Subject: unmanned sprayer for row crops

We farm cotton and similar crops on large, level, irrigated fields. Drivers are hard to find at spraying time, and we don't want anyone sitting in the spray. Please design an unmanned, electric, four-wheel field sprayer with a folding boom. We and our neighbours would take about 30 a year.

The boom must span 21 m and the machine must carry 1,000 kg of spray liquid. We apply up to 150 L/ha at 8 km/h. The crop is 0.5 to 1.0 m tall when we spray; it has to pass under the machine unharmed, with the nozzles 0.5 m above it. Wheel tracks differ between fields, from 2.0 to 2.4 m, and the machine should change over by itself. The boom must follow a cross fall of 4°. If its outer part touches a post, it should give way, not break.

At the headland it should turn on the spot. Field ramps are firm, up to 10 %, and it must stay put there fully laden with the power off. Folded, it has to fit a bay 7 m long and 3.6 m wide. Our trailer takes 3.2 t, with the tanks empty. We need two hours' work between charges; the yard has 230 V, 16 A sockets.

People will walk near it. They must be able to stop it at any corner and by radio, with a stop circuit to performance level d. Filling and draining are done standing on the ground, and the tanks must be rinsed in the field. Expect dust, strong sun, crop chemicals and hosing down.

This should be a middle-priced machine. We will pay for reliability, but not for finish.

---

**Getting over a metre of crop**

An ordinary axle at wheel-centre height would need tyres well over 2 m in diameter to clear a 1.0 m crop. I hang each wheel on a tall leg instead. A tyre of 860 x 205 mm is enough, and the space between the wheels stays open. The deck's floor is at 1,215 mm. The lowest thing under it is the filling coupling, at 1,160 mm.

My design mass is 2,500 kg empty, but adding up the pieces gives as much as 2,870 kg. I therefore do the heavy-case sums with 2.9 t, or 4.0 t with spray and 100 L of rinse water. The boom hangs behind, so a rear tyre may carry about 1,370 kg, an estimate to be weighed. The tyre is rated for 1,875 kg at up to 10 km/h.

For the track I weigh telescopic axles against swinging arms. Sliding tubes would keep the wheelbase constant, but their long faces work in dust and chemicals. An arm needs only one pin. Each arm is 800 mm long and swings from 10° to 65° from straight sideways, which gives tracks of 1.77 to 2.67 m. The price is a wheelbase that varies from 2.66 to 3.83 m.

The arm turns on a 60 mm pin in bronze bushes. One braked wheel pulls 1,344 N m / 0.43 m = 3.1 kN. On a 0.79 m lever that is 2.5 kN m. The track cylinder pulls 21.6 kN on at least 166 mm, or 3.6 kN m, and its valves lock it. That covers braking, but not a sideways slide with half the tyre's load: 6.7 kN x 0.66 m = 4.4 kN m at the 2.0 m track, against 21.6 kN x 0.18 m = 3.9 kN m. The cylinder needs a larger bore.

**Four driven, steered corners**

Turning on the spot means that every wheel must steer. The wheels turn by 45° to 65°, depending on the track. The steering joint then turns 70° at most, of its ±95°. A laden tyre turning at standstill needs about 13.4 kN x 0.7 x 0.087 m = 0.82 kN m, taking a contact patch of 205 x 250 mm. A 1 kW servo, a 150:1 reducer and an 18:72 gear pair are rated at 1.0 kN m, with 1.6 kN m peak. A crossed-roller slewing ring carries the leg. Its recess and the reducer's bore are milled from one zero after welding, which fixes the 180 mm gear centres.

Each wheel has a 5 kW motor and a 48:1 right-angle gearbox, giving 720 N m steadily. Four wheels push 4 x 720 / 0.43 = 6.7 kN. A 10 % ramp takes 3.9 kN, and rolling at 5 % another 2.0 kN. At 3,000 rpm the machine does 10.1 km/h.

The 42CrMo4 axle runs in two tapered roller bearings. If the tyre slides sideways with half its load, the bending moment is about 3.2 kN m, or 195 MPa in the 55 mm seat. The shoulder beside it is drawn sharp; it needs a fillet, and its fatigue a calculation. The hub is drawn up a 1:10 taper, with a key as a safeguard.

**Folding 21 m into a 7 m bay**

A wing in one piece, swung forward, would make the machine nearly 10 m long. Two equal sections of 4.7 m would fit. I choose three, because folding only the tips narrows the boom to 15.8 m. The root folds forward by 90°, the elbow back by 180°, and the tip over the top by 180°.

The lift could be a carriage on a vertical slide, but its guides would take the whole overhang in dirt. I use a parallelogram with 1,150 mm links and pinned joints. With a level boom it takes the nozzle tips from 0.83 to 1.94 m above the ground. The wings fold only above 30° of lift. There, the nozzles of level wings pass the steering motors' caps by only about 30 mm, and the elbows' hose loops hang lower still, so the wings must be tilted up first. The folding interlock doesn't check the tilt yet, and must.

Masses and moments of the boom are estimates until it is weighed:

- **Lift:** 655 kg x 9.81 x 1.15 m = 7.4 kN m, plus the links. Two cylinders give 2 x 31.4 kN x 0.201 m = 12.6 kN m at their shortest lever. The 100 x 40 x 5 upper arms see 3.2 kN x 0.46 m, about 49 MPa in bending.
- **Root fold:** a spread wing has about 775 kg m about its king pin. The brakes can stop the empty 2.5 t machine at 5 m/s², which asks 3.9 kN m. The cylinder can hold 38.6 kN x 0.12 m = 4.6 kN m; a full stop exceeds its steady rating of 3.6 kN m and draws on its peak.
- **Wing tilt:** the weight asks about 7.3 kN m. The cylinder gives 17.6 kN m at its shortest lever, which leaves room for bumps.
- **Elbow:** about 0.7 kN m is needed with the wing tilted, against 1.1 rated.
- **Tip:** about 0.25 kN m is needed, against 0.35 rated.

A cylinder alone can't turn a hinge through 180°, so elbow and tip each have a rocker and link that double its angle. The elbow's relief valves open at 17 kN. A post at the boom's end then feels about 17 kN x 73 mm / 5.62 m = 220 N, plus inertia, before the outer wing swings back.

For cross falls the centre frame hangs on one 35 mm pin and slides on acetal pads. A short cylinder with gas accumulators springs, trims and locks it over ±5°. With only one wing spread, about 7.3 kN m hangs on that lock. It holds 21.6 kN x 0.51 m = 11 kN m.

**Liquid, power and stopping**

Fifty-three nozzles stand 390 mm apart across all the hinges. At 150 L/ha and 8 km/h each needs 150 x 8 x 0.39 / 600 = 0.78 L/min. The chosen tip gives about 1.0 L/min at 3 bar. The pump delivers 140 L/min at 5 bar, and its surplus stirs the tanks. Seven stainless pipes have a valve each, and an edge nozzle at each end works only along field borders.

One 1,000 L tank is beyond our moulder's machine, so I use two of 500 L from one mould. Their floors fall 4° to a central sump. A coupling under the deck fills and drains them, and a rotating nozzle in each roof rinses them. The rinse tank's cap is 2.1 m above the ground and would need a step, so the tank has its own water coupling in its front wall, at 1.7 m. This is smaller than the spray coupling, so that the two can't be mixed up. A 40 mm vent in the roof lets the air out.

Two 96 V, 280 Ah packs hold 53.8 kWh. With 12 % rolling resistance I expect about 16 kW, or 2.7 hours on 80 % of the charge. Four stop buttons and a radio stop feed a two-channel relay. It drops the two contactors in each power box and the wheel drives' torque; spring brakes close and the cylinders hold.

The wheel cable winds in a coil above the hollow steering axis. Hoses and harness hang in loops at lift, root, elbow and tip, and are clipped between them.

**Making thirty a year**

At this number, moulds and castings don't pay, except for the tanks, at 60 a year. Frames are laser-cut S355 plate and sawn tube, welded and powder coated. Most hinge bores are reamed in line after welding. Covers are folded aluminium 5052. The crop dividers ahead of the wheels are bent polypropylene sheet. Motors, gearboxes, bearings, cylinders and all electronics but the two control boards are bought.

The deck gets its electrics and batteries first, then the four finished corners, the tank module, the mast and lift, the centre frame, and the wings from root to tip. The hood comes last. A belly hatch reaches the battery plugs, but changing a pack means lifting off the tank module.

**Check against the request**

- **Boom span:** met, 21.0 m over the edge nozzles. The regular nozzles cover 53 x 0.39 = 20.7 m.
- **Payload:** the tanks and tyres are sized for it; the axles' fatigue and the strength of the welded arms, legs and deck have still to be calculated, then load tested.
- **Rate and speed:** met by calculation.
- **Crop and nozzle height:** met for height. Crop below about 0.33 m is too short for the 0.5 m spray height. Each leg's divider parts the crop over a width of about 0.57 m; whether the plants beside the wheels stay unharmed is to be tested.
- **Track and cross fall:** met, 1.77 to 2.67 m and ±5°. Holding the track in a sideways slide is missed until the cylinder is enlarged.
- **Turning on the spot:** met, with 70° of the steering's ±95° and 0.82 of its 1.0 kN m.
- **Ramp:** met. The brakes hold 4.0 t on about 19°. There is no reserve for long slopes in soft soil.
- **Bay:** met, under 5.9 m long, and 3.26 m wide at the 2.4 m track.
- **Mass:** met at 2.5 t, and still met at 2.87 t.
- **Two hours' work:** to be tested. The 3.3 kW charger needs over 16 hours for a full charge; two hours' work takes about ten.
- **Giving way to a post:** to be tested. Only the part outside the elbow yields freely.
- **Stops:** provided at every corner and by radio; level d is to be validated.
- **Filling and draining:** met. The spray tanks use the coupling under the deck, and the rinse tank is filled through its own in front, 1.7 m above the ground; it empties through the pump.
- **Rinsing:** provided, to be tested.
- **Dust, sun, chemicals and hosing:** to be tested.
- **Price:** not costed; parts and labour have to be priced.
- **Unmanned work:** cameras, lidar and satellite antennas are fitted; the software that drives and detects people isn't in the model, and must be written and validated.
- **Reliability:** not shown; bearing life and the welded frames' fatigue need calculating, then an endurance test.

Two further weak spots remain. The folded wings have no saddle and hang on their cylinders' valves. A leaking valve could let a wing drop or swing onto someone, so safe parking near people is missed. Before release the deck must get a saddle for each wing, with a catch that holds the part outside the elbow too, and the lift a mechanical lock at the height that the saddles ask for; that height, their loads and added mass are to be worked out. The model still lacks the saddles, their catches and the lock.

At the wing root I estimate up to 230 MPa while the outer wing folds. The control therefore blocks folding unless the wheels stand still. It must also keep them still while an elbow is part folded, which the model lacks so far. After striking a post the machine would thus stop, until the outer wing is fully spread or folded. It still rolls while braking, so the root's stress in that stop must be worked out too. Fatigue is not worked out; the root's fatigue life must be calculated before release.

design.py (build123d, millimetres) builds the pieces and their assembly, and ends with product, the parts list, where each made piece names the folder of its shop programs. Part 1 of 6:

FILE: design.py
"""Unmanned four-wheel field carrier with a 21 m folding spray boom. Forward is +y; the boom is at the rear."""

import functools
import re
from collections import defaultdict, namedtuple
from contextlib import contextmanager
from math import acos, asin, atan2, cos, degrees, hypot, pi, radians, sin, sqrt, tan

from build123d import *


SWING, SWING_RANGE = 35, (10, 65)
STEER_RANGE = (-95, 95)
LIFT, LIFT_RANGE = 40, (-16, 44)
SLANT_RANGE = (-5, 5)
FOLD, FOLD_RANGE = {"right": 43, "left": 36}, (0, 90)
TILT, TILT_RANGE = 14, (-6, 20)
ELBOW, ELBOW_RANGE = 107, (0, 180)
FLIP, FLIP_RANGE = 117, (0, 180)
FOLD_ABOVE = 30  # interlock: the wings fold only at standstill and above this lift, with the slant locked level, and the lift stays above it until they are spread

# Deck
DECK_Z, DECK_TOP = 1215, 1590
FLOOR_T, TOP_T, GIRDER_T, WALL_T, TAIL_T, NOSE_T, SKIN = 2, 3, 5, 3, 16, 3, 2
RIB_T, BACKER = 4, (60, 40, 3)  # inner webs; the tube behind the track actuators' lugs
BAY_Z0, BAY_Z1 = DECK_Z + FLOOR_T, DECK_TOP - TOP_T
GIRDER_X, DECK_Y = 400, 1438
POD_X, POD_Y, BULKHEAD_Y = 600, 800, 950
PIVOT_X, PIVOT_Y = 545, 1190
CROSS_W, CROSS_T, CROSS_Z = 200, 15, 1424.2
CROSS_RIB_Y, CROSS_RIB_H, CROSS_RIB_T = 62, 75, 6
DOOR_W, DOOR_H, DOOR_Z, DOOR_PITCH = 510, 290, 1430, 525
LID_W, LID_L, LID_Y = 850, 900, 470
GASKET_T, GASKET_GAP = 3, 2  # free and squeezed
BATTERY_W, BATTERY_L, BATTERY_H, BEARER_T = 720, 740, 300, 15
MAIN_PLUG_D, MAIN_PLUG_L, MAIN_PLUG_Y, BATTERY_PLUG_X, ISOLATOR_D = 50, 30, 60, 120, 50
SIDE_LIGHT_Y, DECK_LIGHT_Z, NOSE_LIGHT_X = 200, 1250, 200
OUTLET_Z, DUCT_D, MAST_DUCT, ARM_DUCT, WEB_DUCT, ROOF_DUCT = 1388, 44, (-170, 1880), (-119, 1365), (385, 1340), (465, -13)
CASE_Y, SAFETY_Y, TIE_H, ARM_TIE_X = -420, -664, 48, 600
GIRDER_HOLES = ((150, (275, 1400)), (110, (510, DOOR_Z)))  # inside the pods

# Track arm: x runs from its pivot to the steering axis
ARM, ARM_HALF, ARM_Z0, ARM_Z1 = 800, 173, 1220, 1420
ARM_MID = (ARM_Z0 + ARM_Z1) / 2
ARM_FLOOR_T, ARM_ROOF_T, ARM_WALL = 12, 6, 6
ARM_WIDE_X, ARM_BULKHEAD_X = 330, 500
ARM_BOSS_D, ARM_BORE, ARM_PIN_D = 90, 70, 60
LEVER_EYE = (-116, -151)
TRACK_BASE_X = 55
COVER_X0, COVER_TOP, STATUS_X = 310, 1455, 750
COVER_BROW, COVER_CHIN, COVER_NOSE_HALF = (ARM + 240, 1315), (ARM + 210, 1237), 120
CAP_X0, CAP_X1, CAP_W, CAP_H, CAP_FOOT = 400, 680, 160, 235, 26
NOSE_VENTS, NOSE_VENT_W, SHROUD_R, SHROUD_FLARE, SHROUD_H = ((-18, 104), (0, 100), (18, 96)), 10, 150, 30, 52  # each vent's place down the nose, and its outer end

# Steering gear
MODULE, GEAR_TEETH, PINION_TEETH, GEAR_W, PINION_W, BACKLASH = 4, 72, 18, 35, 41, 0.2
PINION_X = ARM - MODULE * (GEAR_TEETH + PINION_TEETH) / 2
STEER_RATIO, WHEEL_RATIO = 150, 48
RING_BORE, RING_RACE, RING_D, RING_H, RING_PCD_IN, RING_PCD_OUT = 140, 222, 300, 36, 170, 270  # XU120222
SPACER_D, SPACER_H, CABLE_BORE, RING_RECESS, PILOT_PLAY, SOCKET_WAY = 200, 26, 90, 2, 0.05, 35
RING_TOP = ARM_Z0 + RING_RECESS
SEAT_Z, SEAT_T, REDUCER_PILOT, REDUCER_PCD, REDUCER_H, REDUCER_SHAFT = 1308, 12, 110, 130, 162, 32
SERVO_PCD, SERVO_H, SERVO_SHAFT = 100, 190, 19

# Leg and wheel: x runs outboard from the steering axis
TYRE_D, TYRE_W, BEAD_D, RIM_W, TREAD_BARS = 860, 205, 462, 140, 18
AXLE_Z = TYRE_D / 2
WEB_X, WEB_T, LEG_HALF, CHEEK_T, LEG_OUT = 140, 10, 125, 6, 310
LEG_Z0, YOKE_Z, YOKE_T = 250, 1144, 16
SKIRT_HALF, SKIRT_X, SKIRT_TOP, SKIRT_STEP, SKIRT_CREASE, SKIRT_TIP = 380, 356, 1085, 815, 645, 405
PANEL_Z, PANEL_H, PANEL_T = 870, 420, 3
DIVIDER_X, DIVIDER_APEX, DIVIDER_FLANK, DIVIDER_ANGLE, DIVIDER_R, DIVIDER_T, DIVIDER_Z0, DIVIDER_Z1 = 145, 855, 500, 35, 100, 3, 210, 975
STAY_Z0, STAY_Z1, STAY_SPAN, STAY_SCREWS, STAY_SCREW_Z = 330, 730, (330, 460), (355, 435), 18
DIVIDER_TUBE, DIVIDER_ARM_AT, DIVIDER_POST_Y, DIVIDER_FOOT, DIVIDER_FOOT_T, MITRE_T = (60, 60, 3), (70, 1040), 530, 110, 8, 6  # the arm passes over the tyre
HUB_X0, HUB_FACE, HUB_X1, HUB_PCD, HUB_PILOT = -80, -25, -5, 205, 161  # ISO 5711, six M18 x 1.5
SEAL_SEAT, BEARING_SEAT, DRIVE_SEAT, AXLE_END = 70, 55, 45, 295
HUB_TAPER, HUB_SEAT, HUB_BOSS, HUB_DRAW = 10, 66, 100, 3  # the seat falls 1:10 from the seal's, and ends inside the hub so that the nut can draw it up
HUB_NUT, HUB_NUT_PITCH, HUB_NUT_H, HUB_WINDOW = 36, 2, 28, 32
BEARING_D, BEARING_W, CUP_W, CUP_SHOULDER, BEARING_X = 90, 23, 17.5, 81, 22  # 32011 X to ISO 355
HOUSING_X0, HOUSING_X1, HOUSING_FLANGE, HOUSING_PCD = 2, WEB_X - WEB_T, 16, 165
HOUSING_PILOT, PILOT_L, GLAND_D = 110, 6, 25  # the pilot passes the leg's web and centres the gearbox
Key = namedtuple("Key", "at shaft width height length depth roof")  # DIN 6885 A
HUB_KEY, DRIVE_KEY = Key(-44, HUB_SEAT, 18, 11, 56, 7, 4.4), Key(230, DRIVE_SEAT, 14, 9, 110, 5.5, 3.8)
GEARBOX_W, GEARBOX_TOP, MOTOR_X, MOTOR_PCD, MOTOR_H, MOTOR_SHAFT = 180, 170, 89, 200, 320, 35

# Tank, mast and lift
TANK_W, TANK_L, TANK_H, TANK_R, TANK_WALL, FILLER_Y, FILLER_D = 560, 2000, 565, 60, 7, 720, 250  # two of 500 L and 5% air side by side, as the rotational moulder takes none of 1000 L
TANK_PORT_D, TANK_PORT_Z, TANK_CROWN, FITTING_BORE = 48, 160, 30, 36
SUMP_W, SUMP_L, SUMP_H, FLOOR_LEVEL, FLOOR_FALL, FLOOR_R = 400, 180, 30, 140, 4, 30  # the floor falls from both ends to a sump in its middle
RAIL_X, RAIL_T, SUMP_CLEAR, STRAP_PITCH, STRAP_W = 580, 6, 60, 500, 50
LINER_T, STRAP_LUG, STRAP_LUG_H, DRAW_NUT_L, DRAW_GAP = 3, 25, 40, 50, 25
RAIL_BOLTS, TANK_STOP_AT, TANK_STOP_T, TANK_STOP_Z = (-610, -110, 110, 610), (375, 1046), 6, 215
TAIL_Z, TAIL_L, VALVE_TAIL = 34, 60, 75  # hose tails of the tank fittings
SLEEPER, SLEEPERS, RISER_X = (80, 40, 2), {"Inner": 222, "Outer": 725}, 576
TANK_Z = DECK_TOP + RAIL_T + SUMP_CLEAR
MAST_X, MAST_Z0, MAST_Z1, MAST_T, BEAM = 380, 1220, 1980, 2, 60
MAST_BEAM = (BEAM, 100, 4)
MAST_SLEEVE_D, MAST_SLEEVE_L, HOSE_DUCT = 30, BEAM + 4, (220, 1830)
LINK, LINK_X, LINK_Z, LINK_GAP, LINK_W, LINK_TIE = 1150, 275, 1300, 350, 40, 110
LIFT_BASE_Z, LIFT_EYE, LIFT_ARM, LIFT_YOKE, LIFT_TIES = 1245, 690, (LINK_W, 100, 5), (90, BEAM, 4), (570, 650)

# Hinges: a bushed boss between two lugs
LUG_H, LUG_FOOT, LUG_R, LUG_T, FORK = 60, 76, 28, 10, 80
EYE_W, EYE_FORK, EYE_LUG_T = 30, 32, 12
CHEEK_FORK, LINK_T, KNEE_T = 60, 6, 10
BIG_PIN, BIG_BORE, BIG_BOSS = 25, 30, 40
PIN, BORE, BOSS = 20, 24, 34
PIN_FLATS, PIN_STOP = {PIN: 27, BIG_PIN: 32}, (14, 24)
END_WASHER_T, LOCK_WASHER_T = 8, 3.4
KEEPER_DEPTH = 38  # of the M16 holes in the ends of pins and axles
BUSH_FLANGE, END_PLAY, RUN, PRESS, SLIP = 2, 1, 0.08, 0.05, 0.3
BUSH_PLAY = {PIN: 0.08, BIG_PIN: 0.08, 35: 0.1, ARM_PIN_D: 0.12}  # bores are D8 as bought, and close by 0.04 in seats that are reamed after welding
FLOAT = 8  # of two bosses on one axis, one locates and the other is this much shorter

# Centre frame: z = 0 is the height of the tilt pins
POST_X, POST, POST_Z0, POST_Z1, POST_CAP = 970, 70, -43, 533, 12
KING_PIN, KING_BORE, KING_LUG_T = 35, 42, 15
FRAME_Z0, FRAME_Z1, FRAME_HALF, STILE_X, HANG_Z = -57.2, 548, 900, 670, 70
FOLD_Z, FOLD_EYE, FOLD_BASE_X = 180, 120, 130
TILT_OUT, TILT_BASE_Z, TILT_EYE = 135, 490, 760
HOOD_HALF, HOOD_FACE, HOOD_BACK, HOOD_FLARE, HOOD_LIP = 905, -220, 420, 85, 28
HOOD_Z0, HOOD_CREASE, HOOD_NECK, HOOD_TOP = 375, 530, 630, 688
HOOD_LIGHT_X, HOOD_LIGHT_Z, HOOD_STAY_X, HOOD_WEB_X = 490, 580, 600, -22
HOOD_VENTS, HOOD_VENT_Z, SHIELD_HALF = (590, 760), 548, 105
EAVES_END = 260  # short of the tilt actuators of the folded wings

# Pendulum: the centre frame hangs on one pin behind the lift's carriage, and slides on pads
SLANT_Z, SLANT_BOSS, WEAR_PAD_T, PAD_PLAY = 590, 55, 10, 1
CARRIAGE_Y, CARRIAGE_Z0, CARRIAGE_TIE_Z, HANGER_W, CARRIAGE_HEAD = BEAM + WEAR_PAD_T + PAD_PLAY, -90, 345, FORK, (BEAM, 100, 4)
GUIDE_X, GUIDE_TOP, HOOK_T, HOOK_DEPTH, SHOE, SHOE_T = 250, 15, 15, 70, 80, 10
SLANT_RAM_Z, SLANT_ANCHOR_H, SLANT_EYE_X, HORN_X = 80, 50, 135, 100

# Wings: x runs outward, y forward, z up from the bottom chords
NOZZLE_PITCH, PIPE_D, PIPE_WALL, PIPE_Z, OUTLET_D, RUNG_T, RUNG_TOP = 390, 21.3, 2.6, 90, 10, 8, 10
INNER, INNER_HALF, INNER_H, INNER_TOP_X, INNER_PIPE_Y = 3775, 130, 465, 720, 55
MIDDLE, MIDDLE_HALF, MIDDLE_H0, MIDDLE_H1 = 3020, 100, 445, 222
TIP, TIP_HALF, TIP_H0, TIP_H1, TIP_HINGE_Z, EDGE_REACH = 2400, 33, 215, 150, 320, 220
INNER_CHORD, INNER_TOP, MIDDLE_CHORD, MIDDLE_TOP = (30, 50, 3), (60, 40, 3), (30, 30, 1.5), (60, 30, 2)  # width, height, wall
TIP_CHORD, TIP_TOP = (20, 20, 1.5), (60, 30, 1.5)
INNER_NODES, MIDDLE_NODES, NODE_GAP = (935, 1510, 2085, 2660, 3235, 3680), (150, 590, 1080, 1600, 2080, 2530, 2920), 40
INNER_POST_X, INNER_FOOT_X, INNER_BRACE_Z, GUSSET_T = 780, 190, 400, 3
ELBOW_Y, ELBOW_SET, ELBOW_Z, END_T = -220, 80, 370, 6
ELBOW_BASE, ANCHOR_T, ANCHOR_X = (INNER - 975, -120), 6, (2400, 2700)
STAY_TUBE, ELBOW_STAY = (30, 30, 3), ((2600, -54), (INNER - 30, ELBOW_Y + 10))  # from the anchor plate to the hinge, over and under the actuator
ELBOW_STOP, ELBOW_STOP_L, ELBOW_STOP_DEPTH = 25, 135, 32
MIDDLE_X0, MIDDLE_X1, TIP_X0 = ELBOW_SET + END_T, MIDDLE - 36, 10
MIDDLE_SLOPE, MIDDLE_TOP_L = degrees(atan2(MIDDLE_H0 - MIDDLE_H1, MIDDLE_X1 - MIDDLE_X0)), hypot(MIDDLE_X1 - MIDDLE_X0, MIDDLE_H0 - MIDDLE_H1)
TIP_SLOPE = degrees(atan2(TIP_H0 - TIP_H1, TIP - TIP_X0))
ELBOW_CRANK, ELBOW_LINK, TIP_CRANK, TIP_LINK, CRANK_ANGLE = 115, 255, 95, 190, 35
INNER_LAMPS, MIDDLE_LAMPS, PACK_AT, TIP_BASE_AT = (615, 2740), (1290, 1700), 2000, 2110  # along the top chords
PLUG_SEAT, PLUG_PITCH, PLUG_L, PLUG_DEPTH = 18, 1.5, 18, 21  # tapped in the ends of the pipes
STOP_BAR_T, STOP_BAR_H, REST_AT, REST_H = 15, 30, 606, 60  # the tip's stops
TIP_ANCHOR_H, TIP_ANCHOR_FOOT, PACKER_L = 40, 110, 90
BUNDLE_Z, INNER_BUNDLE, MIDDLE_BUNDLE = 150, (-INNER_PIPE_Y, (415, 1195, 1975, 2365, 3145)), (40, (385, 938, 1555, 2108))  # hose clips: y, and their places
MIDDLE_TIE_AT, TIP_TIE_AT, TIP_BOW = 2680, 250, (125, 150)  # along the top chords, where the tip's hose loop is held; its bow beside and beyond the hinge
ROOT_SAG = {"right": 250, "left": 130}  # of the hose loops under the king posts
SPARE_TURN = {"right": (), "left": ((300, -260, 110), (300, -250, 330), (80, -240, 330), (80, -230, 110), (190, -220, 110))}  # of the wing's cable, beside the king post
# Spray pipes: start, end, first nozzle, nozzles, feed saddle, clips
CENTRE_PIPE = (-815, 815, -780, 5, 640, (-500, 500))
INNER_PIPE = (30, 3620, 65, 10, 1140, (415, 1195, 2365, 3535))
MIDDLE_PIPE = (160, 2960, 190, 8, 680, (385, 1555, 2725))
TIP_PIPE = (130, 2380, 290, 6, 780, (480, 1260, 2050))

# Electrical units: length, width, height, sockets on the +x end, sockets on the -x end
INVERTER = (200, 150, 70, 3, 0)
POWER_BOX = (300, 190, 150, 8, 8)
SAFETY_RELAY = (100, 130, 50, 4, 5)
CONVERTER = (220, 140, 50, 2, 0)
CHARGER = (280, 170, 50, 1, 1)
COMPUTER = (240, 170, 50, 5, 5)
BOOM_BOX = (240, 190, 90, 6, 6)
BOARD_L, BOARD_W, BOARD_T, BOARD_Z = 100, 70, 1.6, 10
CASE_L, CASE_W, CASE_H, EAR_T = 170, 110, 45, 6

CLEAR = {3: 3.2, 4: 4.5, 5: 5.5, 6: 6.6, 8: 9, 10: 11, 12: 13.5, 16: 17.5, 18: 20}
COARSE = {3: 0.5, 4: 0.7, 5: 0.8, 6: 1, 8: 1.25, 10: 1.5, 12: 1.75, 16: 2, 20: 2.5}
NUT_HOLE, NUT_L = {5: 7, 6: 9, 8: 11, 12: 16}, {5: 11, 6: 14, 8: 16, 12: 22}  # rivet nuts
BOTH = (1, -1)


def polar(r, angle):
    return r * cos(radians(angle)), r * sin(radians(angle))


def bolt_circle(pcd, count, start=0, about=(0, 0)):
    return [(about[0] + x, about[1] + y) for x, y in (polar(pcd / 2, start + 360 * k / count) for k in range(count))]


def grid(xs, ys):
    return [(x, y) for x in xs for y in ys]


def four(x, y, about=(0, 0)):
    return grid((about[0] - x, about[0] + x), (about[1] - y, about[1] + y))


def ears(size, about=(0, 0)):
    """The two fixing holes of an electrical unit."""
    return [(about[0], about[1] + s * (size[1] / 2 + 11)) for s in BOTH]


# Hole patterns that two pieces share
DOOR_SCREWS = four(DOOR_W / 2 - 14, DOOR_H / 2 - 14)
LID_SCREWS = grid((-LID_W / 2 + 12, LID_W / 2 - 12), (-380, -130, 130, 380)) + four(140, LID_L / 2 - 12)
HATCH_SCREWS = grid((-330, 0, 330), (-35, 35))
BATTERY_BOLTS = four(300, BATTERY_L / 2 + 22)
MAST_BOLT_Z = (1320, 1385, 1495, 1560)
MAST_BOLTS = grid((-MAST_X, MAST_X), MAST_BOLT_Z)
MAST_DOWELS = grid((-330, 330), (1440,))
LIGHT_SCREWS = grid((-135, 135), (0,))
CAMERA_SCREWS = grid((-72, 72), (0,))
LAMP_SCREWS = grid((-185, 185), (0,))
PACK_BOLTS, WING_BOX_SCREWS = grid((-40, 40), (0,)), grid((-97, 97), (0,))
PUMP_AT, RINSE_AT, TANK_VALVE_AT = (-70, -1210), (0, 1210), (260, -1210)
TANK_VALVE_BOLTS, FLANGE_SCREWS, TANK_STOP_BOLTS = [(-38, -38), (38, 38)], grid((-36, 36), (0,)), grid((0,), (58, 150))
GANTRY_X, GANTRY_Y, GANTRY_TOP, GANTRY_POST, GANTRY_BAR, GANTRY_FOOT_T = 360, 1365, 2320, (50, 50, 3), (60, 60, 3), 8
GANTRY_BOLTS, GANTRY_DUCT, WEAR_PAD_SCREWS, SADDLE_SCREWS = grid((0,), (-46, 46)), 30, grid((-55, 55), (0,)), grid((0,), (-18, 18))
PUMP_PORTS, RINSE_PORT, RINSE_OUTLET = (50, TANK_Z + TANK_PORT_Z - DECK_TOP), (70, 30), (0, 30)  # heights of suction and return; x and z of the rinse line's ends
PRESSURE_TEE, TEE_REACH, WASH_PORTS = (100, -45, HOSE_DUCT[1] - DECK_TOP), 45, grid((61, 79), (55,))  # on the pump
WASH_Y, WASH_TAIL = -STRAP_PITCH / 2, (50, 22)  # the rinsing nozzle in each tank's roof
PUMP_BOLTS, RINSE_BOLTS, LIDAR_SCREWS = four(80, 95, (-100, 0)), four(320, 70), grid((-62, 62), (0,))
WHIPS, STUBS, DOMES = grid((-135, -45, 45, 135), (-1400,)), grid((-280, 280), (-1400,)), grid((-450, 450), (0,))
NOSE_CAMERA, INLET_AT, EARTH_AT = (0, 1520), (230, 1520), (720, 1340)
COVER_SCREWS = grid((380, 900), (1260,))
CAP_SCREWS = grid((CAP_X0 - 16, CAP_X1 + 16), (-CAP_W / 2 + 16, CAP_W / 2 - 16))
YOKE_SCREWS = grid((190, 285), (-100, 100))
GUARD_SCREWS = grid((-95, 95), (-100, 130))
PANEL_SCREWS, DIVIDER_SCREWS, SHROUD_SCREWS = grid((30,), (-160, 160)), four(43, 43), four(88, 88)
ROOF_SCREWS = (-140, 300)
RING_UP, RING_DOWN = bolt_circle(RING_PCD_IN, 6, 30), bolt_circle(RING_PCD_IN, 6)
RING_OUT, REDUCER_BOLTS = bolt_circle(RING_PCD_OUT, 12, 15), bolt_circle(REDUCER_PCD, 4)
ARM_DRAINS = grid((ARM_BULKHEAD_X + 60, ARM + 115), (-145, 145))
GEAR_WEB, GEAR_RECESS, GEAR_WINDOW, GEAR_WINDOWS = 16, 252, 28, bolt_circle(220, 12, 15)

STEEL, ALLOY, SHEET, STAINLESS = "structural steel S355", "alloy steel 42CrMo4", "aluminium 5052-H32", "stainless steel 304"
BLACK, SLATE, GREY, WHITE = "#17181b paint", "#4a4b50 paint", "#b4b8bd paint", "#eef0f2 paint"
ZINC, DARK = "zinc steel", "black plastic"
PIECES = {}


def listed(entry):
    """Enters make_side_plate in the parts list as "Side plate", and builds it only once."""

    def enter(make):
        folder = make.__name__.removeprefix("make_")
        name = re.sub(r"\bm(?=\d)", "M", folder.replace("_", " ").capitalize())
        PIECES[name] = entry if "bought" in entry else {"folder": folder, **entry}
        return functools.cache(make)

    return enter


def made(material, finish):
    return listed({"material": material, "finish": finish})


def bought(name, grams=None, finish=None, material=None, threads=None):
    entry = {"bought": name, "grams": grams, "finish": finish, "material": material, "threads": threads}
    return listed({key: value for key, value in entry.items() if value})


def thread(d, start, end, male=False, pitch=None):
    return {"male": male, "d": d, "pitch": pitch or COARSE[d], "from": start, "to": end}


# ---------------------------------------------------------------- sketches and features

CUT = Mode.SUBTRACT


def rounded(corners):
    """A polygon through corners (x, y), or (x, y, radius) where one is rounded."""
    with BuildSketch() as sketch:
        with BuildLine():
            Polyline([c[:2] for c in corners], close=True)
        make_face()
        for radius in sorted({c[2] for c in corners if any(c[2:])}):
            fillet([sketch.vertices().sort_by_distance(c[:2])[0] for c in corners if c[2:] == (radius,)], radius)
    return sketch.sketch


def oblong(x0, x1, y0, y1, radius=0):
    with BuildSketch() as sketch:
        with Locations(((x0 + x1) / 2, (y0 + y1) / 2)):
            RectangleRounded(x1 - x0, y1 - y0, radius) if radius else Rectangle(x1 - x0, y1 - y0)
    return sketch.sketch


def wrapped(circles):
    """The outline drawn taut, anticlockwise, round circles (x, y, radius); 0 is a corner, a negative radius a hollow."""
    spans = []
    for (x0, y0, r0), (x1, y1, r1) in zip(circles, [*circles[1:], circles[0]]):
        way = atan2(y1 - y0, x1 - x0) + asin((r0 - r1) / hypot(x1 - x0, y1 - y0))
        out = Vector(sin(way), -cos(way))
        spans.append((Vector(x0, y0) + out * r0, Vector(x1, y1) + out * r1, r1))
    with BuildSketch() as sketch:
        with BuildLine():
            for (start, end, radius), following in zip(spans, [*spans[1:], spans[0]]):
                Line(start, end)
                if radius:
                    TangentArc(end, following[0], tangent=end - start)
        make_face()
    return sketch.sketch


def mirrored(half):
    """A whole outline from its half at x > 0."""
    return [*half, *((-x, *rest) for x, *rest in reversed(half))]


def block(x0, x1, y0, y1, z0, z1, radius=0, mode=Mode.ADD):
    """Feature: a block between these faces, its upright edges rounded."""
    extrude(Plane.XY.offset(z0) * oblong(x0, x1, y0, y1, radius), z1 - z0, dir=(0, 0, 1), mode=mode)


def drum(d, start, end, axis="z", at=((0, 0),), mode=Mode.ADD):
    """Feature: a cylinder along an axis at each place, given in the other two coordinates."""
    middle = (start + end) / 2
    places = [{"x": (middle, a, b), "y": (a, middle, b), "z": (a, b, middle)}[axis] for a, b in at]
    with Locations(*places):
        Cylinder(d / 2, abs(end - start), rotation={"x": (0, 90, 0), "y": (90, 0, 0), "z": (0, 0, 0)}[axis], mode=mode)


def hexagon(flats, z0, z1, mode=Mode.ADD):
    with BuildSketch(Plane.XY.offset(z0)) as sketch:
        RegularPolygon(flats / 2, 6, major_radius=False)
    extrude(sketch.sketch, z1 - z0, mode=mode)


def turned(profile):
    """Feature: the profile (diameter, z) revolved about z."""
    revolve(Plane.XZ * rounded([(d / 2, *rest) for d, *rest in profile]), Axis.Z)


def sleeve(bore, d, z0, z1, edge=0.5, rim=None):
    """The profile of a ring with its edges broken, the outer ones by rim if that differs."""
    rim = rim or edge
    return [(bore + 2 * edge, z0), (d - 2 * rim, z0), (d, z0 + rim), (d, z1 - rim), (d - 2 * rim, z1), (bore + 2 * edge, z1), (bore, z1 - edge), (bore, z0 + edge)]


def ring(bore, d, z0, z1, edge=0.5):
    with BuildPart() as part:
        turned(sleeve(bore, d, z0, z1, edge))
    return part.part


def plate(t, outline, holes=(), windows=()):
    """A flat piece in the XZ plane, t thick about y = 0; holes are (diameter, places)."""
    with BuildPart() as part:
        with BuildSketch(Plane.XZ):
            add(outline)
            for d, places in holes:
                with Locations(*places):
                    Circle(d / 2, mode=CUT)
            for window in windows:
                add(window, mode=CUT)
        extrude(amount=t / 2, both=True)
    return part.part


def tube(size, x0, x1, mitres=(0, 0)):
    """Tube along x, of size (width, height, wall) or (diameter, wall); a mitre moves its end by tan(mitre) x z."""
    *outside, wall = size
    reach = outside[-1]
    with BuildPart() as part:
        with BuildSketch(Plane.YZ.offset(x0 - 2 * reach)):
            if len(outside) == 1:
                Circle(reach / 2)
                Circle(reach / 2 - wall, mode=CUT)
            else:
                RectangleRounded(*outside, 1.5 * wall)
                RectangleRounded(outside[0] - 2 * wall, outside[1] - 2 * wall, 0.5 * wall, mode=CUT)
        extrude(amount=x1 - x0 + 4 * reach)
        a, b = (reach * tan(radians(m)) for m in mitres)
        with BuildSketch(Plane.XZ):
            Polygon((x0 - a, -reach), (x1 - b, -reach), (x1 + b, reach), (x0 + a, reach), align=None)
        extrude(amount=outside[0], both=True, mode=Mode.INTERSECT)
    return part.part


def folded(t, radius, facets, parents, gap=0.3):
    """Feature: folded sheet under an outer skin of flat facets. The first runs anticlockwise seen from outside;
    each further one is bent from its parent along the edge that they share. Other shared edges are open seams."""
    loops = [list(facets[0])]
    sides = lambda loop: list(zip(loop, [*loop[1:], loop[0]]))
    for facet, parent in zip(facets[1:], parents):
        loops.append(list(facet)[::-1] if set(sides(facet)) & set(sides(loops[parent])) else list(facet))
    normals = [sum((Vector(a).cross(Vector(b)) for a, b in sides(loop)), Vector()).normalized() for loop in loops]
    owner = {side: k for k, loop in enumerate(loops) for side in sides(loop)}
    bends = {(parent, k) for k, parent in enumerate(parents, 1)}

    def crease(a, b):
        first, second = normals[owner[a, b]], normals[owner[b, a]]
        return first.get_angle(second), first.cross(second).dot(Vector(b) - Vector(a)) > 0

    solids, trimmed = [], {}
    for k, (loop, normal) in enumerate(zip(loops, normals)):
        lines = []
        for a, b in sides(loop):
            way, back = (Vector(b) - Vector(a)).normalized(), 0
            if (b, a) in owner:
                angle, convex = crease(a, b)
                bent = {(k, owner[b, a]), (owner[b, a], k)} & bends
                back = (t * convex + (radius if bent else 0)) * tan(radians(angle / 2)) + (0 if bent else gap)
            lines.append((Vector(a) + normal.cross(way) * back, way))
        corners = [p + u * ((q - p).cross(v).dot(normal) / u.cross(v).dot(normal)) for (p, u), (q, v) in zip([lines[-1], *lines], lines)]
        trimmed.update(zip(sides(loop), sides(corners)))
        solids.append(Solid.extrude(Face(Wire.make_polygon(corners)), -normal * t))
    for (a, b), k in owner.items():
        if (k, owner.get((b, a))) in bends:
            (angle, convex), way, normal = crease(a, b), (Vector(b) - Vector(a)).normalized(), normals[k]
            (p, q), (far_q, far_p) = trimmed[a, b], trimmed[b, a]
            relief = lambda step: max(step, 0) + (1 if 0.001 < abs(step) < 1 else 0)
            p, q = p + way * relief((far_p - p).dot(way)), q - way * relief((q - far_q).dot(way))
            axis = Axis(p - normal * (radius + t), way) if convex else Axis(p + normal * radius, -way)
            solids.append(Solid.revolve(Face(Wire.make_polygon([p, q, q - normal * t, p - normal * t])), angle, axis))
    add(solids)


def gear_outline(teeth):
    """Involute teeth of 20 degrees, the first on +x."""
    pitch = MODULE * teeth / 2
    base, tip, root = pitch * cos(radians(20)), pitch + MODULE, pitch - 1.25 * MODULE
    involute = lambda r: tan(acos(base / r)) - acos(base / r)
    half = lambda r: degrees(pi / (2 * teeth) - BACKLASH / (2 * pitch) + involute(pitch) - involute(max(r, base)))
    radii = [max(base, root) + (tip - max(base, root)) * k / 4 for k in range(5)]
    foot = half(root) + degrees(0.08 * MODULE / root) * (root < base)
    with BuildLine() as tooth:
        for side in BOTH:
            Spline([polar(r, side * half(r)) for r in radii])
            if root < base:
                Line(polar(root, side * foot), polar(base, side * half(base)))
        ThreePointArc(polar(tip, -half(tip)), polar(tip, 0), polar(tip, half(tip)))
        ThreePointArc(polar(root, foot), polar(root, 180 / teeth), polar(root, 360 / teeth - foot))
    with BuildSketch() as sketch:
        make_face([Rot(0, 0, 360 * k / teeth) * edge for k in range(teeth) for edge in tooth.edges()])
    return sketch.sketch


# ---------------------------------------------------------------- fasteners

BOLT_HEADS, NUT_M12_H = {12: (18, 7.5), 16: (24, 10), 18: (24, 16)}, 10.8


def hex_bolt(d, length):
    flats, head = BOLT_HEADS[d]
    with BuildPart() as part:
        hexagon(flats, 0, head)
        drum(d, -length, 0)
    return part.part


def cap_screw(d, length):
    head, key = {3: (5.5, 2.5), 4: (7, 3), 5: (8.5, 4), 6: (10, 5), 8: (13, 6), 10: (16, 8), 12: (18, 10)}[d]
    with BuildPart() as part:
        drum(head, 0, d)
        drum(d, -length, 0)
        hexagon(key, 0.45 * d, d, CUT)
    return part.part


def button_screw(d, length):
    head, high, key = {5: (9.5, 2.75, 3), 6: (10.5, 3.3, 4)}[d]
    with BuildPart() as part:
        turned([(0, -length), (d, -length), (d, 0), (head, 0), (head, 0.3 * high), (0.55 * head, high), (0, high)])
        hexagon(key, 0.4 * high, high, CUT)
    return part.part


def nut(d, flats, high, collar=0):
    with BuildPart() as part:
        hexagon(flats, 0, high)
        if collar:
            drum(0.9 * flats, high, high + collar)
        drum(d, 0, high + collar, mode=CUT)
    return part.part


@bought("ISO4017 M12x30")
def make_bolt_m12x30():
    return hex_bolt(12, 30)


@bought("ISO4017 M12x40")
def make_bolt_m12x40():
    return hex_bolt(12, 40)


@bought("ISO4017 M12x90")
def make_bolt_m12x90():
    return hex_bolt(12, 90)


@bought("ISO4017 M16x40")
def make_bolt_m16x40():
    return hex_bolt(16, 40)


@bought("ISO4017 M16x70")
def make_bolt_m16x70():
    return hex_bolt(16, 70)


@bought("ISO4017 M16x90")
def make_bolt_m16x90():
    return hex_bolt(16, 90)


@bought("ISO4762 M3x8")
def make_cap_screw_m3x8():
    return cap_screw(3, 8)


@bought("ISO4762 M4x12")
def make_cap_screw_m4x12():
    return cap_screw(4, 12)


@bought("ISO4762 M4x16", finish="stainless steel")
def make_cap_screw_m4x16():
    return cap_screw(4, 16)


@bought("ISO4762 M6x10")
def make_cap_screw_m6x10():
    return cap_screw(6, 10)


@bought("ISO4762 M6x12")
def make_cap_screw_m6x12():
    return cap_screw(6, 12)


@bought("ISO4762 M6x20")
def make_cap_screw_m6x20():
    return cap_screw(6, 20)


@bought("ISO4762 M8x25")
def make_cap_screw_m8x25():
    return cap_screw(8, 25)


@bought("ISO4762 M10x25")
def make_cap_screw_m10x25():
    return cap_screw(10, 25)


@bought("ISO4762 M12x20")
def make_cap_screw_m12x20():
    return cap_screw(12, 20)


@bought("ISO4762 M12x35")
def make_cap_screw_m12x35():
    return cap_screw(12, 35)


@bought("ISO4762 M12x45")
def make_cap_screw_m12x45():
    return cap_screw(12, 45)


@bought("ISO7380 M5x16")
def make_button_screw_m5x16():
    return button_screw(5, 16)


@bought("ISO7380 M6x10")
def make_button_screw_m6x10():
    return button_screw(6, 10)


@bought("ISO7380 M6x12")
def make_button_screw_m6x12():
    return button_screw(6, 12)


@bought("ISO7380 M6x16")
def make_button_screw_m6x16():
    return button_screw(6, 16)


@bought("ISO7380 M6x20")
def make_button_screw_m6x20():
    return button_screw(6, 20)


SINK_D = 13.44


@bought("ISO10642 M6x16")
def make_countersunk_screw_m6x16():
    with BuildPart() as part:
        turned([(0, -16), (6, -16), (6, (6 - SINK_D) / 2), (SINK_D, 0), (0, 0)])
        hexagon(4, -2.5, 0, CUT)
    return part.part


@bought("TAPPING 3.5x13")
def make_tapping_screw():
    with BuildPart() as part:
        turned([(0, -13), (0.7, -13), (3.5, -10.2), (3.5, 0), (6.6, 0), (6.6, 1.7), (4.5, 2.9), (0, 2.9)])
    return part.part


@bought("ISO7040 M5")
def make_lock_nut_m5():
    return nut(5, 8, 4.7, 1.5)


@bought("ISO7040 M6")
def make_lock_nut_m6():
    return nut(6, 10, 5.2, 1.8)


@bought("ISO7040 M8")
def make_lock_nut_m8():
    return nut(8, 13, 6.8, 2.4)


@bought("ISO4032 M12")
def make_nut_m12():
    return nut(12, 18, NUT_M12_H)


@bought("weldable coupling nut M12 x 50, unplated", 75, BLACK, "mild steel S235", [thread(12, (0, 0, DRAW_NUT_L), (0, 0, 0))])
def make_draw_nut():
    return nut(12, 19, DRAW_NUT_L)


@bought("full-height nylon-insert lock nut M16, class 10, to ISO 7040", 38, ZINC, "bolt steel 23MnB4", [thread(16, (0, 0, 0), (0, 0, 14.8))])
def make_lock_nut_m16():
    return nut(16, 24, 14.8, 4.3)


@bought("full-height nylon-insert lock nut M20, class 10, to ISO 7040", 70, ZINC, "bolt steel 23MnB4", [thread(20, (0, 0, 0), (0, 0, 18))])
def make_lock_nut_m20():
    return nut(20, 30, 18, 4.8)


@bought("ISO4035 M16x1.5")
def make_lamp_nut():
    return nut(16, 24, 8)


def rivet_nut(d, grams):
    return bought(f"flush rivet nut M{d}, knurled", grams, ZINC, "cold-heading steel C10C", [thread(d, (0, 0, 0), (0, 0, -NUT_L[d]))])


@rivet_nut(5, 2)
def make_rivet_nut_m5():
    return ring(5, NUT_HOLE[5], -NUT_L[5], 0, 0.2)


@rivet_nut(6, 4)
def make_rivet_nut_m6():
    return ring(6, NUT_HOLE[6], -NUT_L[6], 0, 0.2)


@rivet_nut(8, 6)
def make_rivet_nut_m8():
    return ring(8, NUT_HOLE[8], -NUT_L[8], 0, 0.2)


@rivet_nut(12, 15)
def make_rivet_nut_m12():
    return ring(12, NUT_HOLE[12], -NUT_L[12], 0, 0.2)


@bought("ISO4035 M16x1")
def make_button_nut():
    return nut(16, 24, 8)


@bought("thin nut M18 x 1", 8, ZINC, "brass C360", [thread(18, (0, 0, 0), (0, 0, 4), pitch=1)])
def make_thin_nut_m18():
    return nut(18, 24, 4)


@bought("ISO2338 20x24")
def make_dowel():
    with BuildPart() as part:
        turned([(0, 0), (16, 0), (20, 2), (20, 22), (16, 24), (0, 24)])
    return part.part


# ---------------------------------------------------------------- hinge parts that all joints share


def pin(d, grip):
    """A shouldered pin from hexagon bar: the lock nut seats on the shoulder, so it can't pinch the fork."""
    flats, size = PIN_FLATS[d], {PIN: 16, BIG_PIN: 20}[d]
    shank, core, relief, end = d - RUN, size - 1.5 * COARSE[size], -grip - 2 * COARSE[size], -grip - 1.5 * size
    edge = (size - core) / 2
    with BuildPart() as part:
        hexagon(flats, 0, 9)
        turned([(0, end + 4), (4.6, end), (core, end), (size, end + edge), (size, relief), (core, relief), (core, -grip), (shank - 1, -grip), (shank, -grip + 0.5), (shank, 0), (0, 0)])
    return part.part


@made(ALLOY, ZINC)
def make_hinge_pin():
    return pin(BIG_PIN, FORK + 2 * LUG_T)


@made(ALLOY, ZINC)
def make_rocker_pin():
    return pin(PIN, FORK + 2 * LUG_T)


@made(ALLOY, ZINC)
def make_link_pin():
    return pin(PIN, CHEEK_FORK + 2 * LINK_T)


@made(ALLOY, ZINC)
def make_eye_pin():
    return pin(PIN, EYE_FORK + 2 * EYE_LUG_T)


def boss_half(fork):
    return (fork - END_PLAY) / 2 - BUSH_FLANGE


@made(STEEL, GREY)
def make_hinge_boss():
    return ring(BIG_BORE, BIG_BOSS, -boss_half(FORK), boss_half(FORK))


@made(STEEL, GREY)
def make_floating_boss():
    return ring(BIG_BORE, BIG_BOSS, -boss_half(FORK - FLOAT), boss_half(FORK - FLOAT))


@made(STEEL, GREY)
def make_rocker_boss():
    return ring(BORE, BOSS, -boss_half(FORK), boss_half(FORK))


@made(STEEL, GREY)
def make_link_boss():
    return ring(BORE, BOSS, -boss_half(CHEEK_FORK), boss_half(CHEEK_FORK))


def bush(size, d, length, flange_d, flange=BUSH_FLANGE):
    bore = size + BUSH_PLAY[size]
    with BuildPart() as part:
        turned([(bore, 0.5 - length), (bore + 1, -length), (d - 1, -length), (d + PRESS, 1 - length), (d + PRESS, 0), (flange_d, 0), (flange_d, flange), (bore + 1, flange), (bore, flange - 0.5)])
    return part.part


@bought("flanged bronze bush 20 D8 x 24 x 20, graphite plugged", 30, "bronze", "phosphor bronze")
def make_small_bush():
    return bush(PIN, BORE, 18, 32)


@bought("flanged bronze bush 20 D8 x 24 x 12, graphite plugged", 20, "bronze", "phosphor bronze")
def make_knee_bush():
    return bush(PIN, BORE, KNEE_T, 32)


@bought("flanged bronze bush 25 D8 x 30 x 25, graphite plugged", 55, "bronze", "phosphor bronze")
def make_hinge_bush():
    return bush(BIG_PIN, BIG_BORE, 23, 38)


@bought("flanged bronze bush 35 D8 x 42 x 40, graphite plugged", 170, "bronze", "phosphor bronze")
def make_king_bush():
    return bush(KING_PIN, KING_BORE, 38, 60)


@bought("flanged bronze bush 60 D8 x 70 x 60, graphite plugged", 620, "bronze", "phosphor bronze")
def make_arm_bush():
    return bush(ARM_PIN_D, ARM_BORE, 56, 88, 4)


def lug(t, d, high=LUG_H, foot=LUG_FOOT):
    """Its hole at the origin, its foot toward -x."""
    return plate(t, wrapped([(-high, foot / 2, 0), (-high, -foot / 2, 0), (0, 0, LUG_R)]), [(d, [(0, 0)])])


@made(STEEL, BLACK)
def make_hinge_lug():
    """Its foot spans the flat of a mast beam, and so bears on the beam's top and bottom walls."""
    return lug(LUG_T, BIG_PIN, foot=MAST_BEAM[1] - 3 * MAST_BEAM[2])


@made(STEEL, GREY)
def make_eye_lug():
    return lug(EYE_LUG_T, PIN)


@made(STEEL, GREY)
def make_tilt_horn():
    """Its long foot spreads the tilt actuator's pull along the top chord."""
    return plate(EYE_LUG_T, wrapped([(-LUG_H, LUG_FOOT / 2, 0), (-LUG_H, -125, 0), (0, 0, LUG_R)]), [(PIN, [(0, 0)])])


PIECES["Black eye lug"] = {**PIECES["Eye lug"], "finish": BLACK}
PIECES["Lift boss"] = {**PIECES["Hinge boss"], "finish": SLATE}
PIECES["Floating lift boss"] = {**PIECES["Floating boss"], "finish": SLATE}


@made(STEEL, ZINC)
def make_end_washer():
    with BuildPart() as part:
        drum(80, 0, END_WASHER_T)
        drum(CLEAR[16], 0, END_WASHER_T, mode=CUT)
    return part.part


@bought("wedge lock washer pair DIN 25201 for M16, 17 x 25.4 x 3.4", 7, ZINC, "steel C45")
def make_wedge_lock_washer():
    return ring(17, 25.4, 0, LOCK_WASHER_T, 0.2)


# ---------------------------------------------------------------- cylinders: eye to eye when closed, stroke, bore, rod

LONG_RAM, SHORT_RAM, SLIM_RAM = (620, 400, 50, 28), (400, 200, 50, 28), (560, 350, 36, 18)
WING_RAM, SLANT_RAM = (620, 400, 63, 30), (260, 100, 50, 28)
RAM_FLOOR, PISTON_L, GLAND_L = 70, 25, 20
# An accumulator lies between cylinder and holding valve, behind an orifice: the rod gives way to a jolt or a strike, damped, and returns
BOOM_ACTUATOR = "electro-hydraulic linear actuator 50/28 x 400, 16 MPa, 96 V 800 W, load-holding valves, damped gas accumulator 0.3 L, stroke sensor, CAN"
ELBOW_ACTUATOR = "electro-hydraulic linear actuator 50/28 x 400, 96 V 800 W, load-holding valves, relief valves set to 17 kN both ways, damped gas accumulator 0.3 L, stroke sensor, CAN"
WING_ACTUATOR = "electro-hydraulic linear actuator 63/30 x 400, 16 MPa, 96 V 800 W, load-holding valves, damped gas accumulator 0.3 L, stroke sensor, CAN"
SLANT_ACTUATOR = "electro-hydraulic linear actuator 50/28 x 100, 16 MPa, 96 V 400 W, a damped gas accumulator on each side, lock valves, stroke sensor, CAN"
TRACK_ACTUATOR = "electro-hydraulic linear actuator 50/28 x 200, 16 MPa, 96 V 400 W, load-holding valves, stroke sensor, CAN"
TIP_CYLINDER = "hydraulic cylinder 36/18 x 350, 16 MPa, with load-holding valves and stroke sensor"


def ram_eye(neck):
    drum(42, -EYE_W / 2, EYE_W / 2, "y")
    block(min(0, neck), max(0, neck), -14, 14, -15, 15)
    drum(PIN, -EYE_W / 2, EYE_W / 2, "y", mode=CUT)


def ram_barrel(size):
    """Features of a barrel along +x from its base eye."""
    _, stroke, bore, rod = size
    head = RAM_FLOOR + PISTON_L + stroke
    ram_eye(46)
    drum(bore + 12, 45, head + GLAND_L, "x")
    drum(bore + 18, head - 15, head + GLAND_L, "x")
    drum(bore, RAM_FLOOR, head, "x", mode=CUT)
    drum(rod + 0.1, head, head + GLAND_L, "x", mode=CUT)


def ram_rod(size):
    closed, _, bore, rod = size
    with BuildPart() as part:
        ram_eye(-40)
        drum(rod, RAM_FLOOR - closed, -39, "x")
        drum(bore - 0.1, RAM_FLOOR - closed, RAM_FLOOR + PISTON_L - closed, "x")
    return part.part


def long_barrel(size):
    with BuildPart() as part:
        block(50, 110, -30, 30, -110, 0)  # valve block
        block(465, 510, -24, 24, -100, 0)  # rod-side port and sensor head
        drum(60, -140, -30, at=[(480, 0)])  # accumulator
        drum(76, 60, 470, "x")
        drum(86, 50, 230, "x", [(0, -112)])  # motor
        drum(60, 230, 290, "x", [(0, -112)])  # pump
        drum(76, 290, 400, "x", [(0, -112)])  # reservoir
        drum(20, -170, -140, at=[(350, 0)])  # socket
        ram_barrel(size)
    return part.part


@bought(BOOM_ACTUATOR, 10500, BLACK)
def make_actuator_barrel():
    return long_barrel(LONG_RAM)


@bought(BOOM_ACTUATOR, 3000, "chrome")
def make_actuator_rod():
    return ram_rod(LONG_RAM)


@bought(ELBOW_ACTUATOR, 10500, BLACK)
def make_elbow_actuator_barrel():
    """It holds the spread elbow on its stop."""
    return long_barrel(LONG_RAM)


@bought(ELBOW_ACTUATOR, 3000, "chrome")
def make_elbow_actuator_rod():
    return ram_rod(LONG_RAM)


@bought(WING_ACTUATOR, 12500, BLACK)
def make_wing_actuator_barrel():
    return long_barrel(WING_RAM)


@bought(WING_ACTUATOR, 3600, "chrome")
def make_wing_actuator_rod():
    return ram_rod(WING_RAM)


@bought(SLANT_ACTUATOR, 7000, BLACK)
def make_slant_actuator_barrel():
    """Its accumulators are the pendulum's springs and dampers, its pump trims the boom to a slope, and its valves lock it for folding"""
    with BuildPart() as part:
        block(60, 170, -20, 20, -70, 0)  # valve block
        drum(66, 50, 220, "x", [(0, -72)])  # motor and pump
        drum(56, -155, -90, at=grid((105, 170), (0,)))  # accumulators
        drum(20, 220, 235, "x", [(0, -72)])  # socket
        ram_barrel(SLANT_RAM)
    return part.part


@bought(SLANT_ACTUATOR, 1400, "chrome")
def make_slant_actuator_rod():
    return ram_rod(SLANT_RAM)


@bought(TRACK_ACTUATOR, 6500, BLACK)
def make_track_actuator_barrel():
    """Its pins stand upright, and the pump unit lies above the barrel"""
    with BuildPart() as barrel:
        ram_barrel(SHORT_RAM)
    with BuildPart() as part:
        add(barrel.part, rotation=(90, 0, 0))
        block(60, 120, -16, 16, 26, 90)
        drum(80, 55, 300, "x", [(0, 90)])
        drum(20, 120, 145, at=[(200, 0)])
    return part.part


@bought(TRACK_ACTUATOR, 2000, "chrome")
def make_track_actuator_rod():
    return ram_rod(SHORT_RAM)


@bought(TIP_CYLINDER, 2400, BLACK)
def make_tip_cylinder_barrel():
    with BuildPart() as part:
        drum(16, -36, 36, "y", [(58, 0), (420, 0)])  # G1/4 ports
        drum(14, -38, 0, "y", [(110, 0)])  # stroke sensor's socket
        ram_barrel(SLIM_RAM)
    return part.part


@bought(TIP_CYLINDER, 1200, "chrome")
def make_tip_cylinder_rod():
    return ram_rod(SLIM_RAM)


# ---------------------------------------------------------------- electrical units and lamps


def socket(size, end, k):
    """The mouth of socket k on the +x or -x end of a unit; more than five stand in two rows."""
    length, width, high, *counts = size
    rows = (high - 70, high - 25) if counts[end < 0] > 5 else (high / 2,)
    column, row = divmod(k, len(rows))
    return end * (length / 2 + 14), width * ((column + 0.5) * len(rows) / counts[end < 0] - 0.5), rows[row]


def electrical_unit(size, fins=0, plug=22):
    length, width, high, *counts = size
    with BuildPart() as part:
        block(-length / 2, length / 2, -width / 2, width / 2, 0, high, 4)
        block(-25, 25, -width / 2 - 21, width / 2 + 21, 0, EAR_T)
        drum(CLEAR[6], 0, EAR_T, at=ears(size), mode=CUT)
        for end, count in zip(BOTH, counts):
            for x, y, z in (socket(size, end, k) for k in range(count)):
                drum(plug, x - end * 15, x, "x", [(y, z)])
        for y in (width * ((k + 1) / (fins + 1) - 0.5) for k in range(fins)):
            block(-length / 2, length / 2, y - 5, y + 5, high - 10, high, mode=CUT)
    return part.part


@bought("traction inverter 96 V 120 A peak, CAN, brake output, safe torque off, IP67", 2800, "aluminium")
def make_inverter():
    return electrical_unit(INVERTER, 6, 30)

@bought("power distribution box 96 V 400 A, 600 A peak: lockable two-pole battery isolator, fuses, precharge, two contactors, insulation monitor, CAN hub, IP67", 9500, "#2c2e36 paint")
def make_power_box():
    door = POD_X + GASKET_GAP - GIRDER_X
    with BuildPart() as part:
        add(electrical_unit(POWER_BOX, plug=30))
        drum(MAIN_PLUG_D, -MAIN_PLUG_L, 0, at=grid((-MAIN_PLUG_Y, MAIN_PLUG_Y), (0,)))  # keyed sockets for its battery and the link
        turned([(0, POWER_BOX[2]), (70, POWER_BOX[2]), (70, door), (ISOLATOR_D, door), (ISOLATOR_D, door + 8), (0, door + 8)])  # the isolator's collar seals behind the door
        block(-22, 22, -6, 6, door + 8, door + 28, 4)  # its handle
    return part.part


@bought("two-channel safety relay 24 V 5 W, PL d, with radio stop receiver and cross-fault detection, IP67", 700, "#e8c020 plastic")
def make_safety_relay():
    return electrical_unit(SAFETY_RELAY, plug=14)


@bought("DC-DC converter 96 V to 24 V 1000 W, IP67", 2500, "aluminium")
def make_converter():
    return electrical_unit(CONVERTER, 6)


@bought("on-board battery charger 96 V 3300 W, isolated, with input fuse, IP67", 4000, "aluminium")
def make_charger():
    return electrical_unit(CHARGER, 6)


@bought("navigation computer 24 V 60 W with RTK receiver, inertial unit, radio and Ethernet switch, IP67", 2800, "aluminium")
def make_computer():
    return electrical_unit(COMPUTER, 6, 14)


@bought("fused junction box 96 V 200 A and 24 V, with lamp outputs and CAN hub, IP67", 2600, DARK)
def make_boom_box():
    return electrical_unit(BOOM_BOX, plug=30)


@bought("LiFePO4 battery pack 96 V 280 Ah, 280 A, 560 A peak, with BMS protection on CAN, contactor, thermistors and fuse, IP67", 205000, SLATE)
def make_battery():
    with BuildPart() as part:
        block(-BATTERY_W / 2, BATTERY_W / 2, -BATTERY_L / 2, BATTERY_L / 2, 0, BATTERY_H, 20)
        block(-330, 330, -BATTERY_L / 2 - 40, BATTERY_L / 2 + 40, 0, 8)
        drum(CLEAR[12], 0, 8, at=BATTERY_BOLTS, mode=CUT)
        drum(MAIN_PLUG_D, -BATTERY_L / 2 - MAIN_PLUG_L, -BATTERY_L / 2, "y", [(BATTERY_PLUG_X, DOOR_Z - BAY_Z0 - BEARER_T)])  # keyed socket: both poles, CAN and interlock
        block(-250, -150, -BATTERY_L / 2 - 20, -BATTERY_L / 2, 50, 110)  # fuse cover
    return part.part


BOARD_SCREWS, CASE_SCREWS = four(BOARD_L / 2 - 5, BOARD_W / 2 - 5), four(CASE_L / 2 - 7, CASE_W / 2 - 7)
CASE_GLANDS = grid((-18, 0, 18), (18,))
CASE_THREADS = [thread(3, (*p, BOARD_Z), (*p, 2)) for p in BOARD_SCREWS] + [thread(4, (*p, CASE_H), (*p, CASE_H - 12)) for p in CASE_SCREWS]


@bought("flanged die-cast enclosure 170 x 110 x 45 with six cable glands, IP67", 420, BLACK, "aluminium A380", CASE_THREADS)
def make_board_case():
    with BuildPart() as part:
        block(-CASE_L / 2, CASE_L / 2, -CASE_W / 2, CASE_W / 2, 0, CASE_H, 6)
        block(-30, 30, -CASE_W / 2 - 21, CASE_W / 2 + 21, 0, EAR_T)
        drum(15, -CASE_L / 2 - 14, CASE_L / 2 + 14, "x", CASE_GLANDS)
        block(3 - CASE_L / 2, CASE_L / 2 - 3, 3 - CASE_W / 2, CASE_W / 2 - 3, 2, CASE_H, 3, CUT)
        drum(11, 2, CASE_H, at=CASE_SCREWS)
        drum(7, 2, BOARD_Z, at=BOARD_SCREWS)
        drum(4, CASE_H - 12, CASE_H, at=CASE_SCREWS, mode=CUT)
        drum(3, 2, BOARD_Z, at=BOARD_SCREWS, mode=CUT)
        drum(7, -CASE_L, CASE_L, "x", CASE_GLANDS, CUT)
        drum(CLEAR[6], 0, EAR_T, at=ears((CASE_L, CASE_W)), mode=CUT)
    return part.part


@bought("gasketed clear lid for the die-cast enclosure 170 x 110", 70, "clear", "PC")
def make_board_case_lid():
    with BuildPart() as part:
        block(-CASE_L / 2, CASE_L / 2, -CASE_W / 2, CASE_W / 2, 0, 3, 6)
        drum(CLEAR[4], 0, 3, at=CASE_SCREWS, mode=CUT)
    return part.part


@made("FR4", "green plastic")
def make_control_board():
    with BuildPart() as part:
        block(-BOARD_L / 2, BOARD_L / 2, -BOARD_W / 2, BOARD_W / 2, 0, BOARD_T)
        drum(CLEAR[3], 0, BOARD_T, at=BOARD_SCREWS, mode=CUT)
    return part.part


def grommet(wall):
    bore, lip = DUCT_D - 6, DUCT_D + 3
    with BuildPart() as part:
        turned([(bore, 2), (lip + 3, 2), (lip + 3, 0), (DUCT_D, 0), (DUCT_D, -wall), (lip, -wall), (DUCT_D - 2, -wall - 3), (bore, -wall - 3)])
    return part.part


@bought("open grommet for a 44 hole in a wall of 6", 7, "black rubber", "rubber EPDM")
def make_grommet():
    return grommet(ARM_WALL)


@bought("open grommet for a 44 hole in a wall of 5", 6, "black rubber", "rubber EPDM")
def make_girder_grommet():
    return grommet(GIRDER_T)


@bought("open grommet for a 44 hole in a wall of 4", 6, "black rubber", "rubber EPDM")
def make_web_grommet():
    return grommet(RIB_T)


@bought("open grommet for a 44 hole in a wall of 3", 5, "black rubber", "rubber EPDM")
def make_thin_grommet():
    return grommet(WALL_T)


@bought("open grommet for a 44 hole in a wall of 2", 5, "black rubber", "rubber EPDM")
def make_mast_grommet():
    return grommet(MAST_T)


@bought("strain-relief cable gland M25 x 1.5, for 11 to 17", 60, ZINC, "brass C360", [thread(GLAND_D, (0, 0, 0), (0, 0, -WEB_T), True, 1.5)])
def make_cable_gland():
    with BuildPart() as part:
        hexagon(30, 0, 16)
        turned([(0, -WEB_T), (GLAND_D, -WEB_T), (GLAND_D, 24, 4), (0, 24)])
        drum(16, -WEB_T, 24, mode=CUT)
    return part.part


@bought("stand-off cable clamp with M6 stud and a cushioned strap, for 15 to 26", 25, DARK, "PA6", [thread(6, (0, 0, 0), (0, 0, -5.5), True)])
def make_cable_clamp():
    """The cable runs along x."""
    with BuildPart() as part:
        drum(6, -5.5, 0)
        hexagon(14, 0, TIE_H - 12)
        drum(32, -9, 9, "x", [(0, TIE_H)])
        drum(26, -9, 9, "x", [(0, TIE_H)], CUT)
    return part.part


@bought("LED light bar 24 V 12 W, 290 x 36, IP67", 220, "#ffffff plastic")
def make_light_bar():
    with BuildPart() as part:
        block(-145, 145, -18, 18, 0, 5, 8)
        block(-125, 125, -17, 17, 5, 16, 8)
        drum(CLEAR[5], 0, 5, at=LIGHT_SCREWS, mode=CUT)
    return part.part


@bought("stereo depth camera 24 V 6 W, Ethernet, IP67", 650, DARK)
def make_camera():
    with BuildPart() as part:
        block(-84, 84, -46, 46, 0, 5, 14)
        block(-62, 62, -42, 42, 5, 45, 14)
        drum(30, 41, 45, at=grid((-34, 34), (0,)), mode=CUT)
        drum(CLEAR[5], 0, 5, at=CAMERA_SCREWS, mode=CUT)
    return part.part


@bought("16-line lidar sensor 24 V 10 W", 850, SLATE)
def make_lidar():
    with BuildPart() as part:
        block(-72, 72, -30, 30, 0, 5, 10)
        turned([(0, 0), (104, 0), (104, 25), (98, 25), (98, 62), (104, 62), (104, 78, 8), (0, 78)])
        drum(CLEAR[5], 0, 5, at=LIDAR_SCREWS, mode=CUT)
    return part.part


@bought("whip antenna 700 long on an M12 stud", 180, DARK, threads=[thread(12, (0, 0, 0), (0, 0, -NUT_L[12]), True)])
def make_whip_antenna():
    with BuildPart() as part:
        turned([(0, -NUT_L[12]), (12, -NUT_L[12]), (12, 0), (24, 0), (20, 110), (12, 120), (10, 700), (0, 700)])
    return part.part


@bought("stub antenna 90 long on an M12 stud", 60, DARK, threads=[thread(12, (0, 0, 0), (0, 0, -NUT_L[12]), True)])
def make_stub_antenna():
    with BuildPart() as part:
        turned([(0, -NUT_L[12]), (12, -NUT_L[12]), (12, 0), (32, 0), (26, 90, 8), (0, 90)])
    return part.part


@bought("GNSS dome antenna on a post with an M12 stud", 520, "white plastic", threads=[thread(12, (0, 0, 0), (0, 0, -NUT_L[12]), True)])
def make_dome_antenna():
    with BuildPart() as part:
        turned([(0, -NUT_L[12]), (12, -NUT_L[12]), (12, 0), (34, 0), (34, 110), (150, 120), (150, 150, 15), (70, 175), (0, 175)])
    return part.part


@bought("emergency stop button, two break contacts, M16 x 1", 70, "red plastic", threads=[thread(16, (0, 0, 0), (0, 0, -25), True, 1)])
def make_stop_button():
    with BuildPart() as part:
        turned([(0, -25), (16, -25), (16, 0), (30, 0), (30, 8), (18, 8), (18, 18), (40, 18), (40, 30, 6), (0, 30)])
    return part.part


@bought("sealed flanged charging socket 16 A with cap", 120, DARK)
def make_charging_socket():
    with BuildPart() as part:
        block(-45, 45, -26, 26, 0, 5, 20)
        turned([(0, -20), (20, -20), (20, 0), (50, 0), (50, 30, 4), (0, 30)])
        drum(CLEAR[5], 0, 5, at=FLANGE_SCREWS, mode=CUT)
    return part.part


@bought("ring terminal M6 for the protective earth", 3, "copper", "copper")
def make_earth_lug():
    with BuildPart() as part:
        block(-6, 6, -6, 22, 0, 2, 5)
        drum(6, 10, 24, "y", [(0, 3.5)])
        drum(CLEAR[6], 0, 2, mode=CUT)
    return part.part


LAMP_STEM = [thread(16, (0, 0, 0), (0, 0, -14), True, 1.5)]


def status_lamp():
    with BuildPart() as part:
        turned([(0, -14), (16, -14), (16, 0), (76, 0), (76, 14), (66, 42, 14), (0, 42)])
    return part.part


@bought("red LED status lamp 24 V 3 W, M16 x 1.5", 110, "#ff5560 plastic", threads=LAMP_STEM)
def make_rear_lamp():
    return status_lamp()


@bought("green LED status lamp 24 V 3 W, M16 x 1.5", 110, "#2be0a0 plastic", threads=LAMP_STEM)
def make_front_lamp():
    return status_lamp()


# ---------------------------------------------------------------- deck

DECK_PLAN = mirrored([(GIRDER_X, -DECK_Y), (GIRDER_X, -BULKHEAD_Y), (POD_X, -POD_Y), (POD_X, POD_Y), (GIRDER_X, BULKHEAD_Y), (GIRDER_X, DECK_Y)])
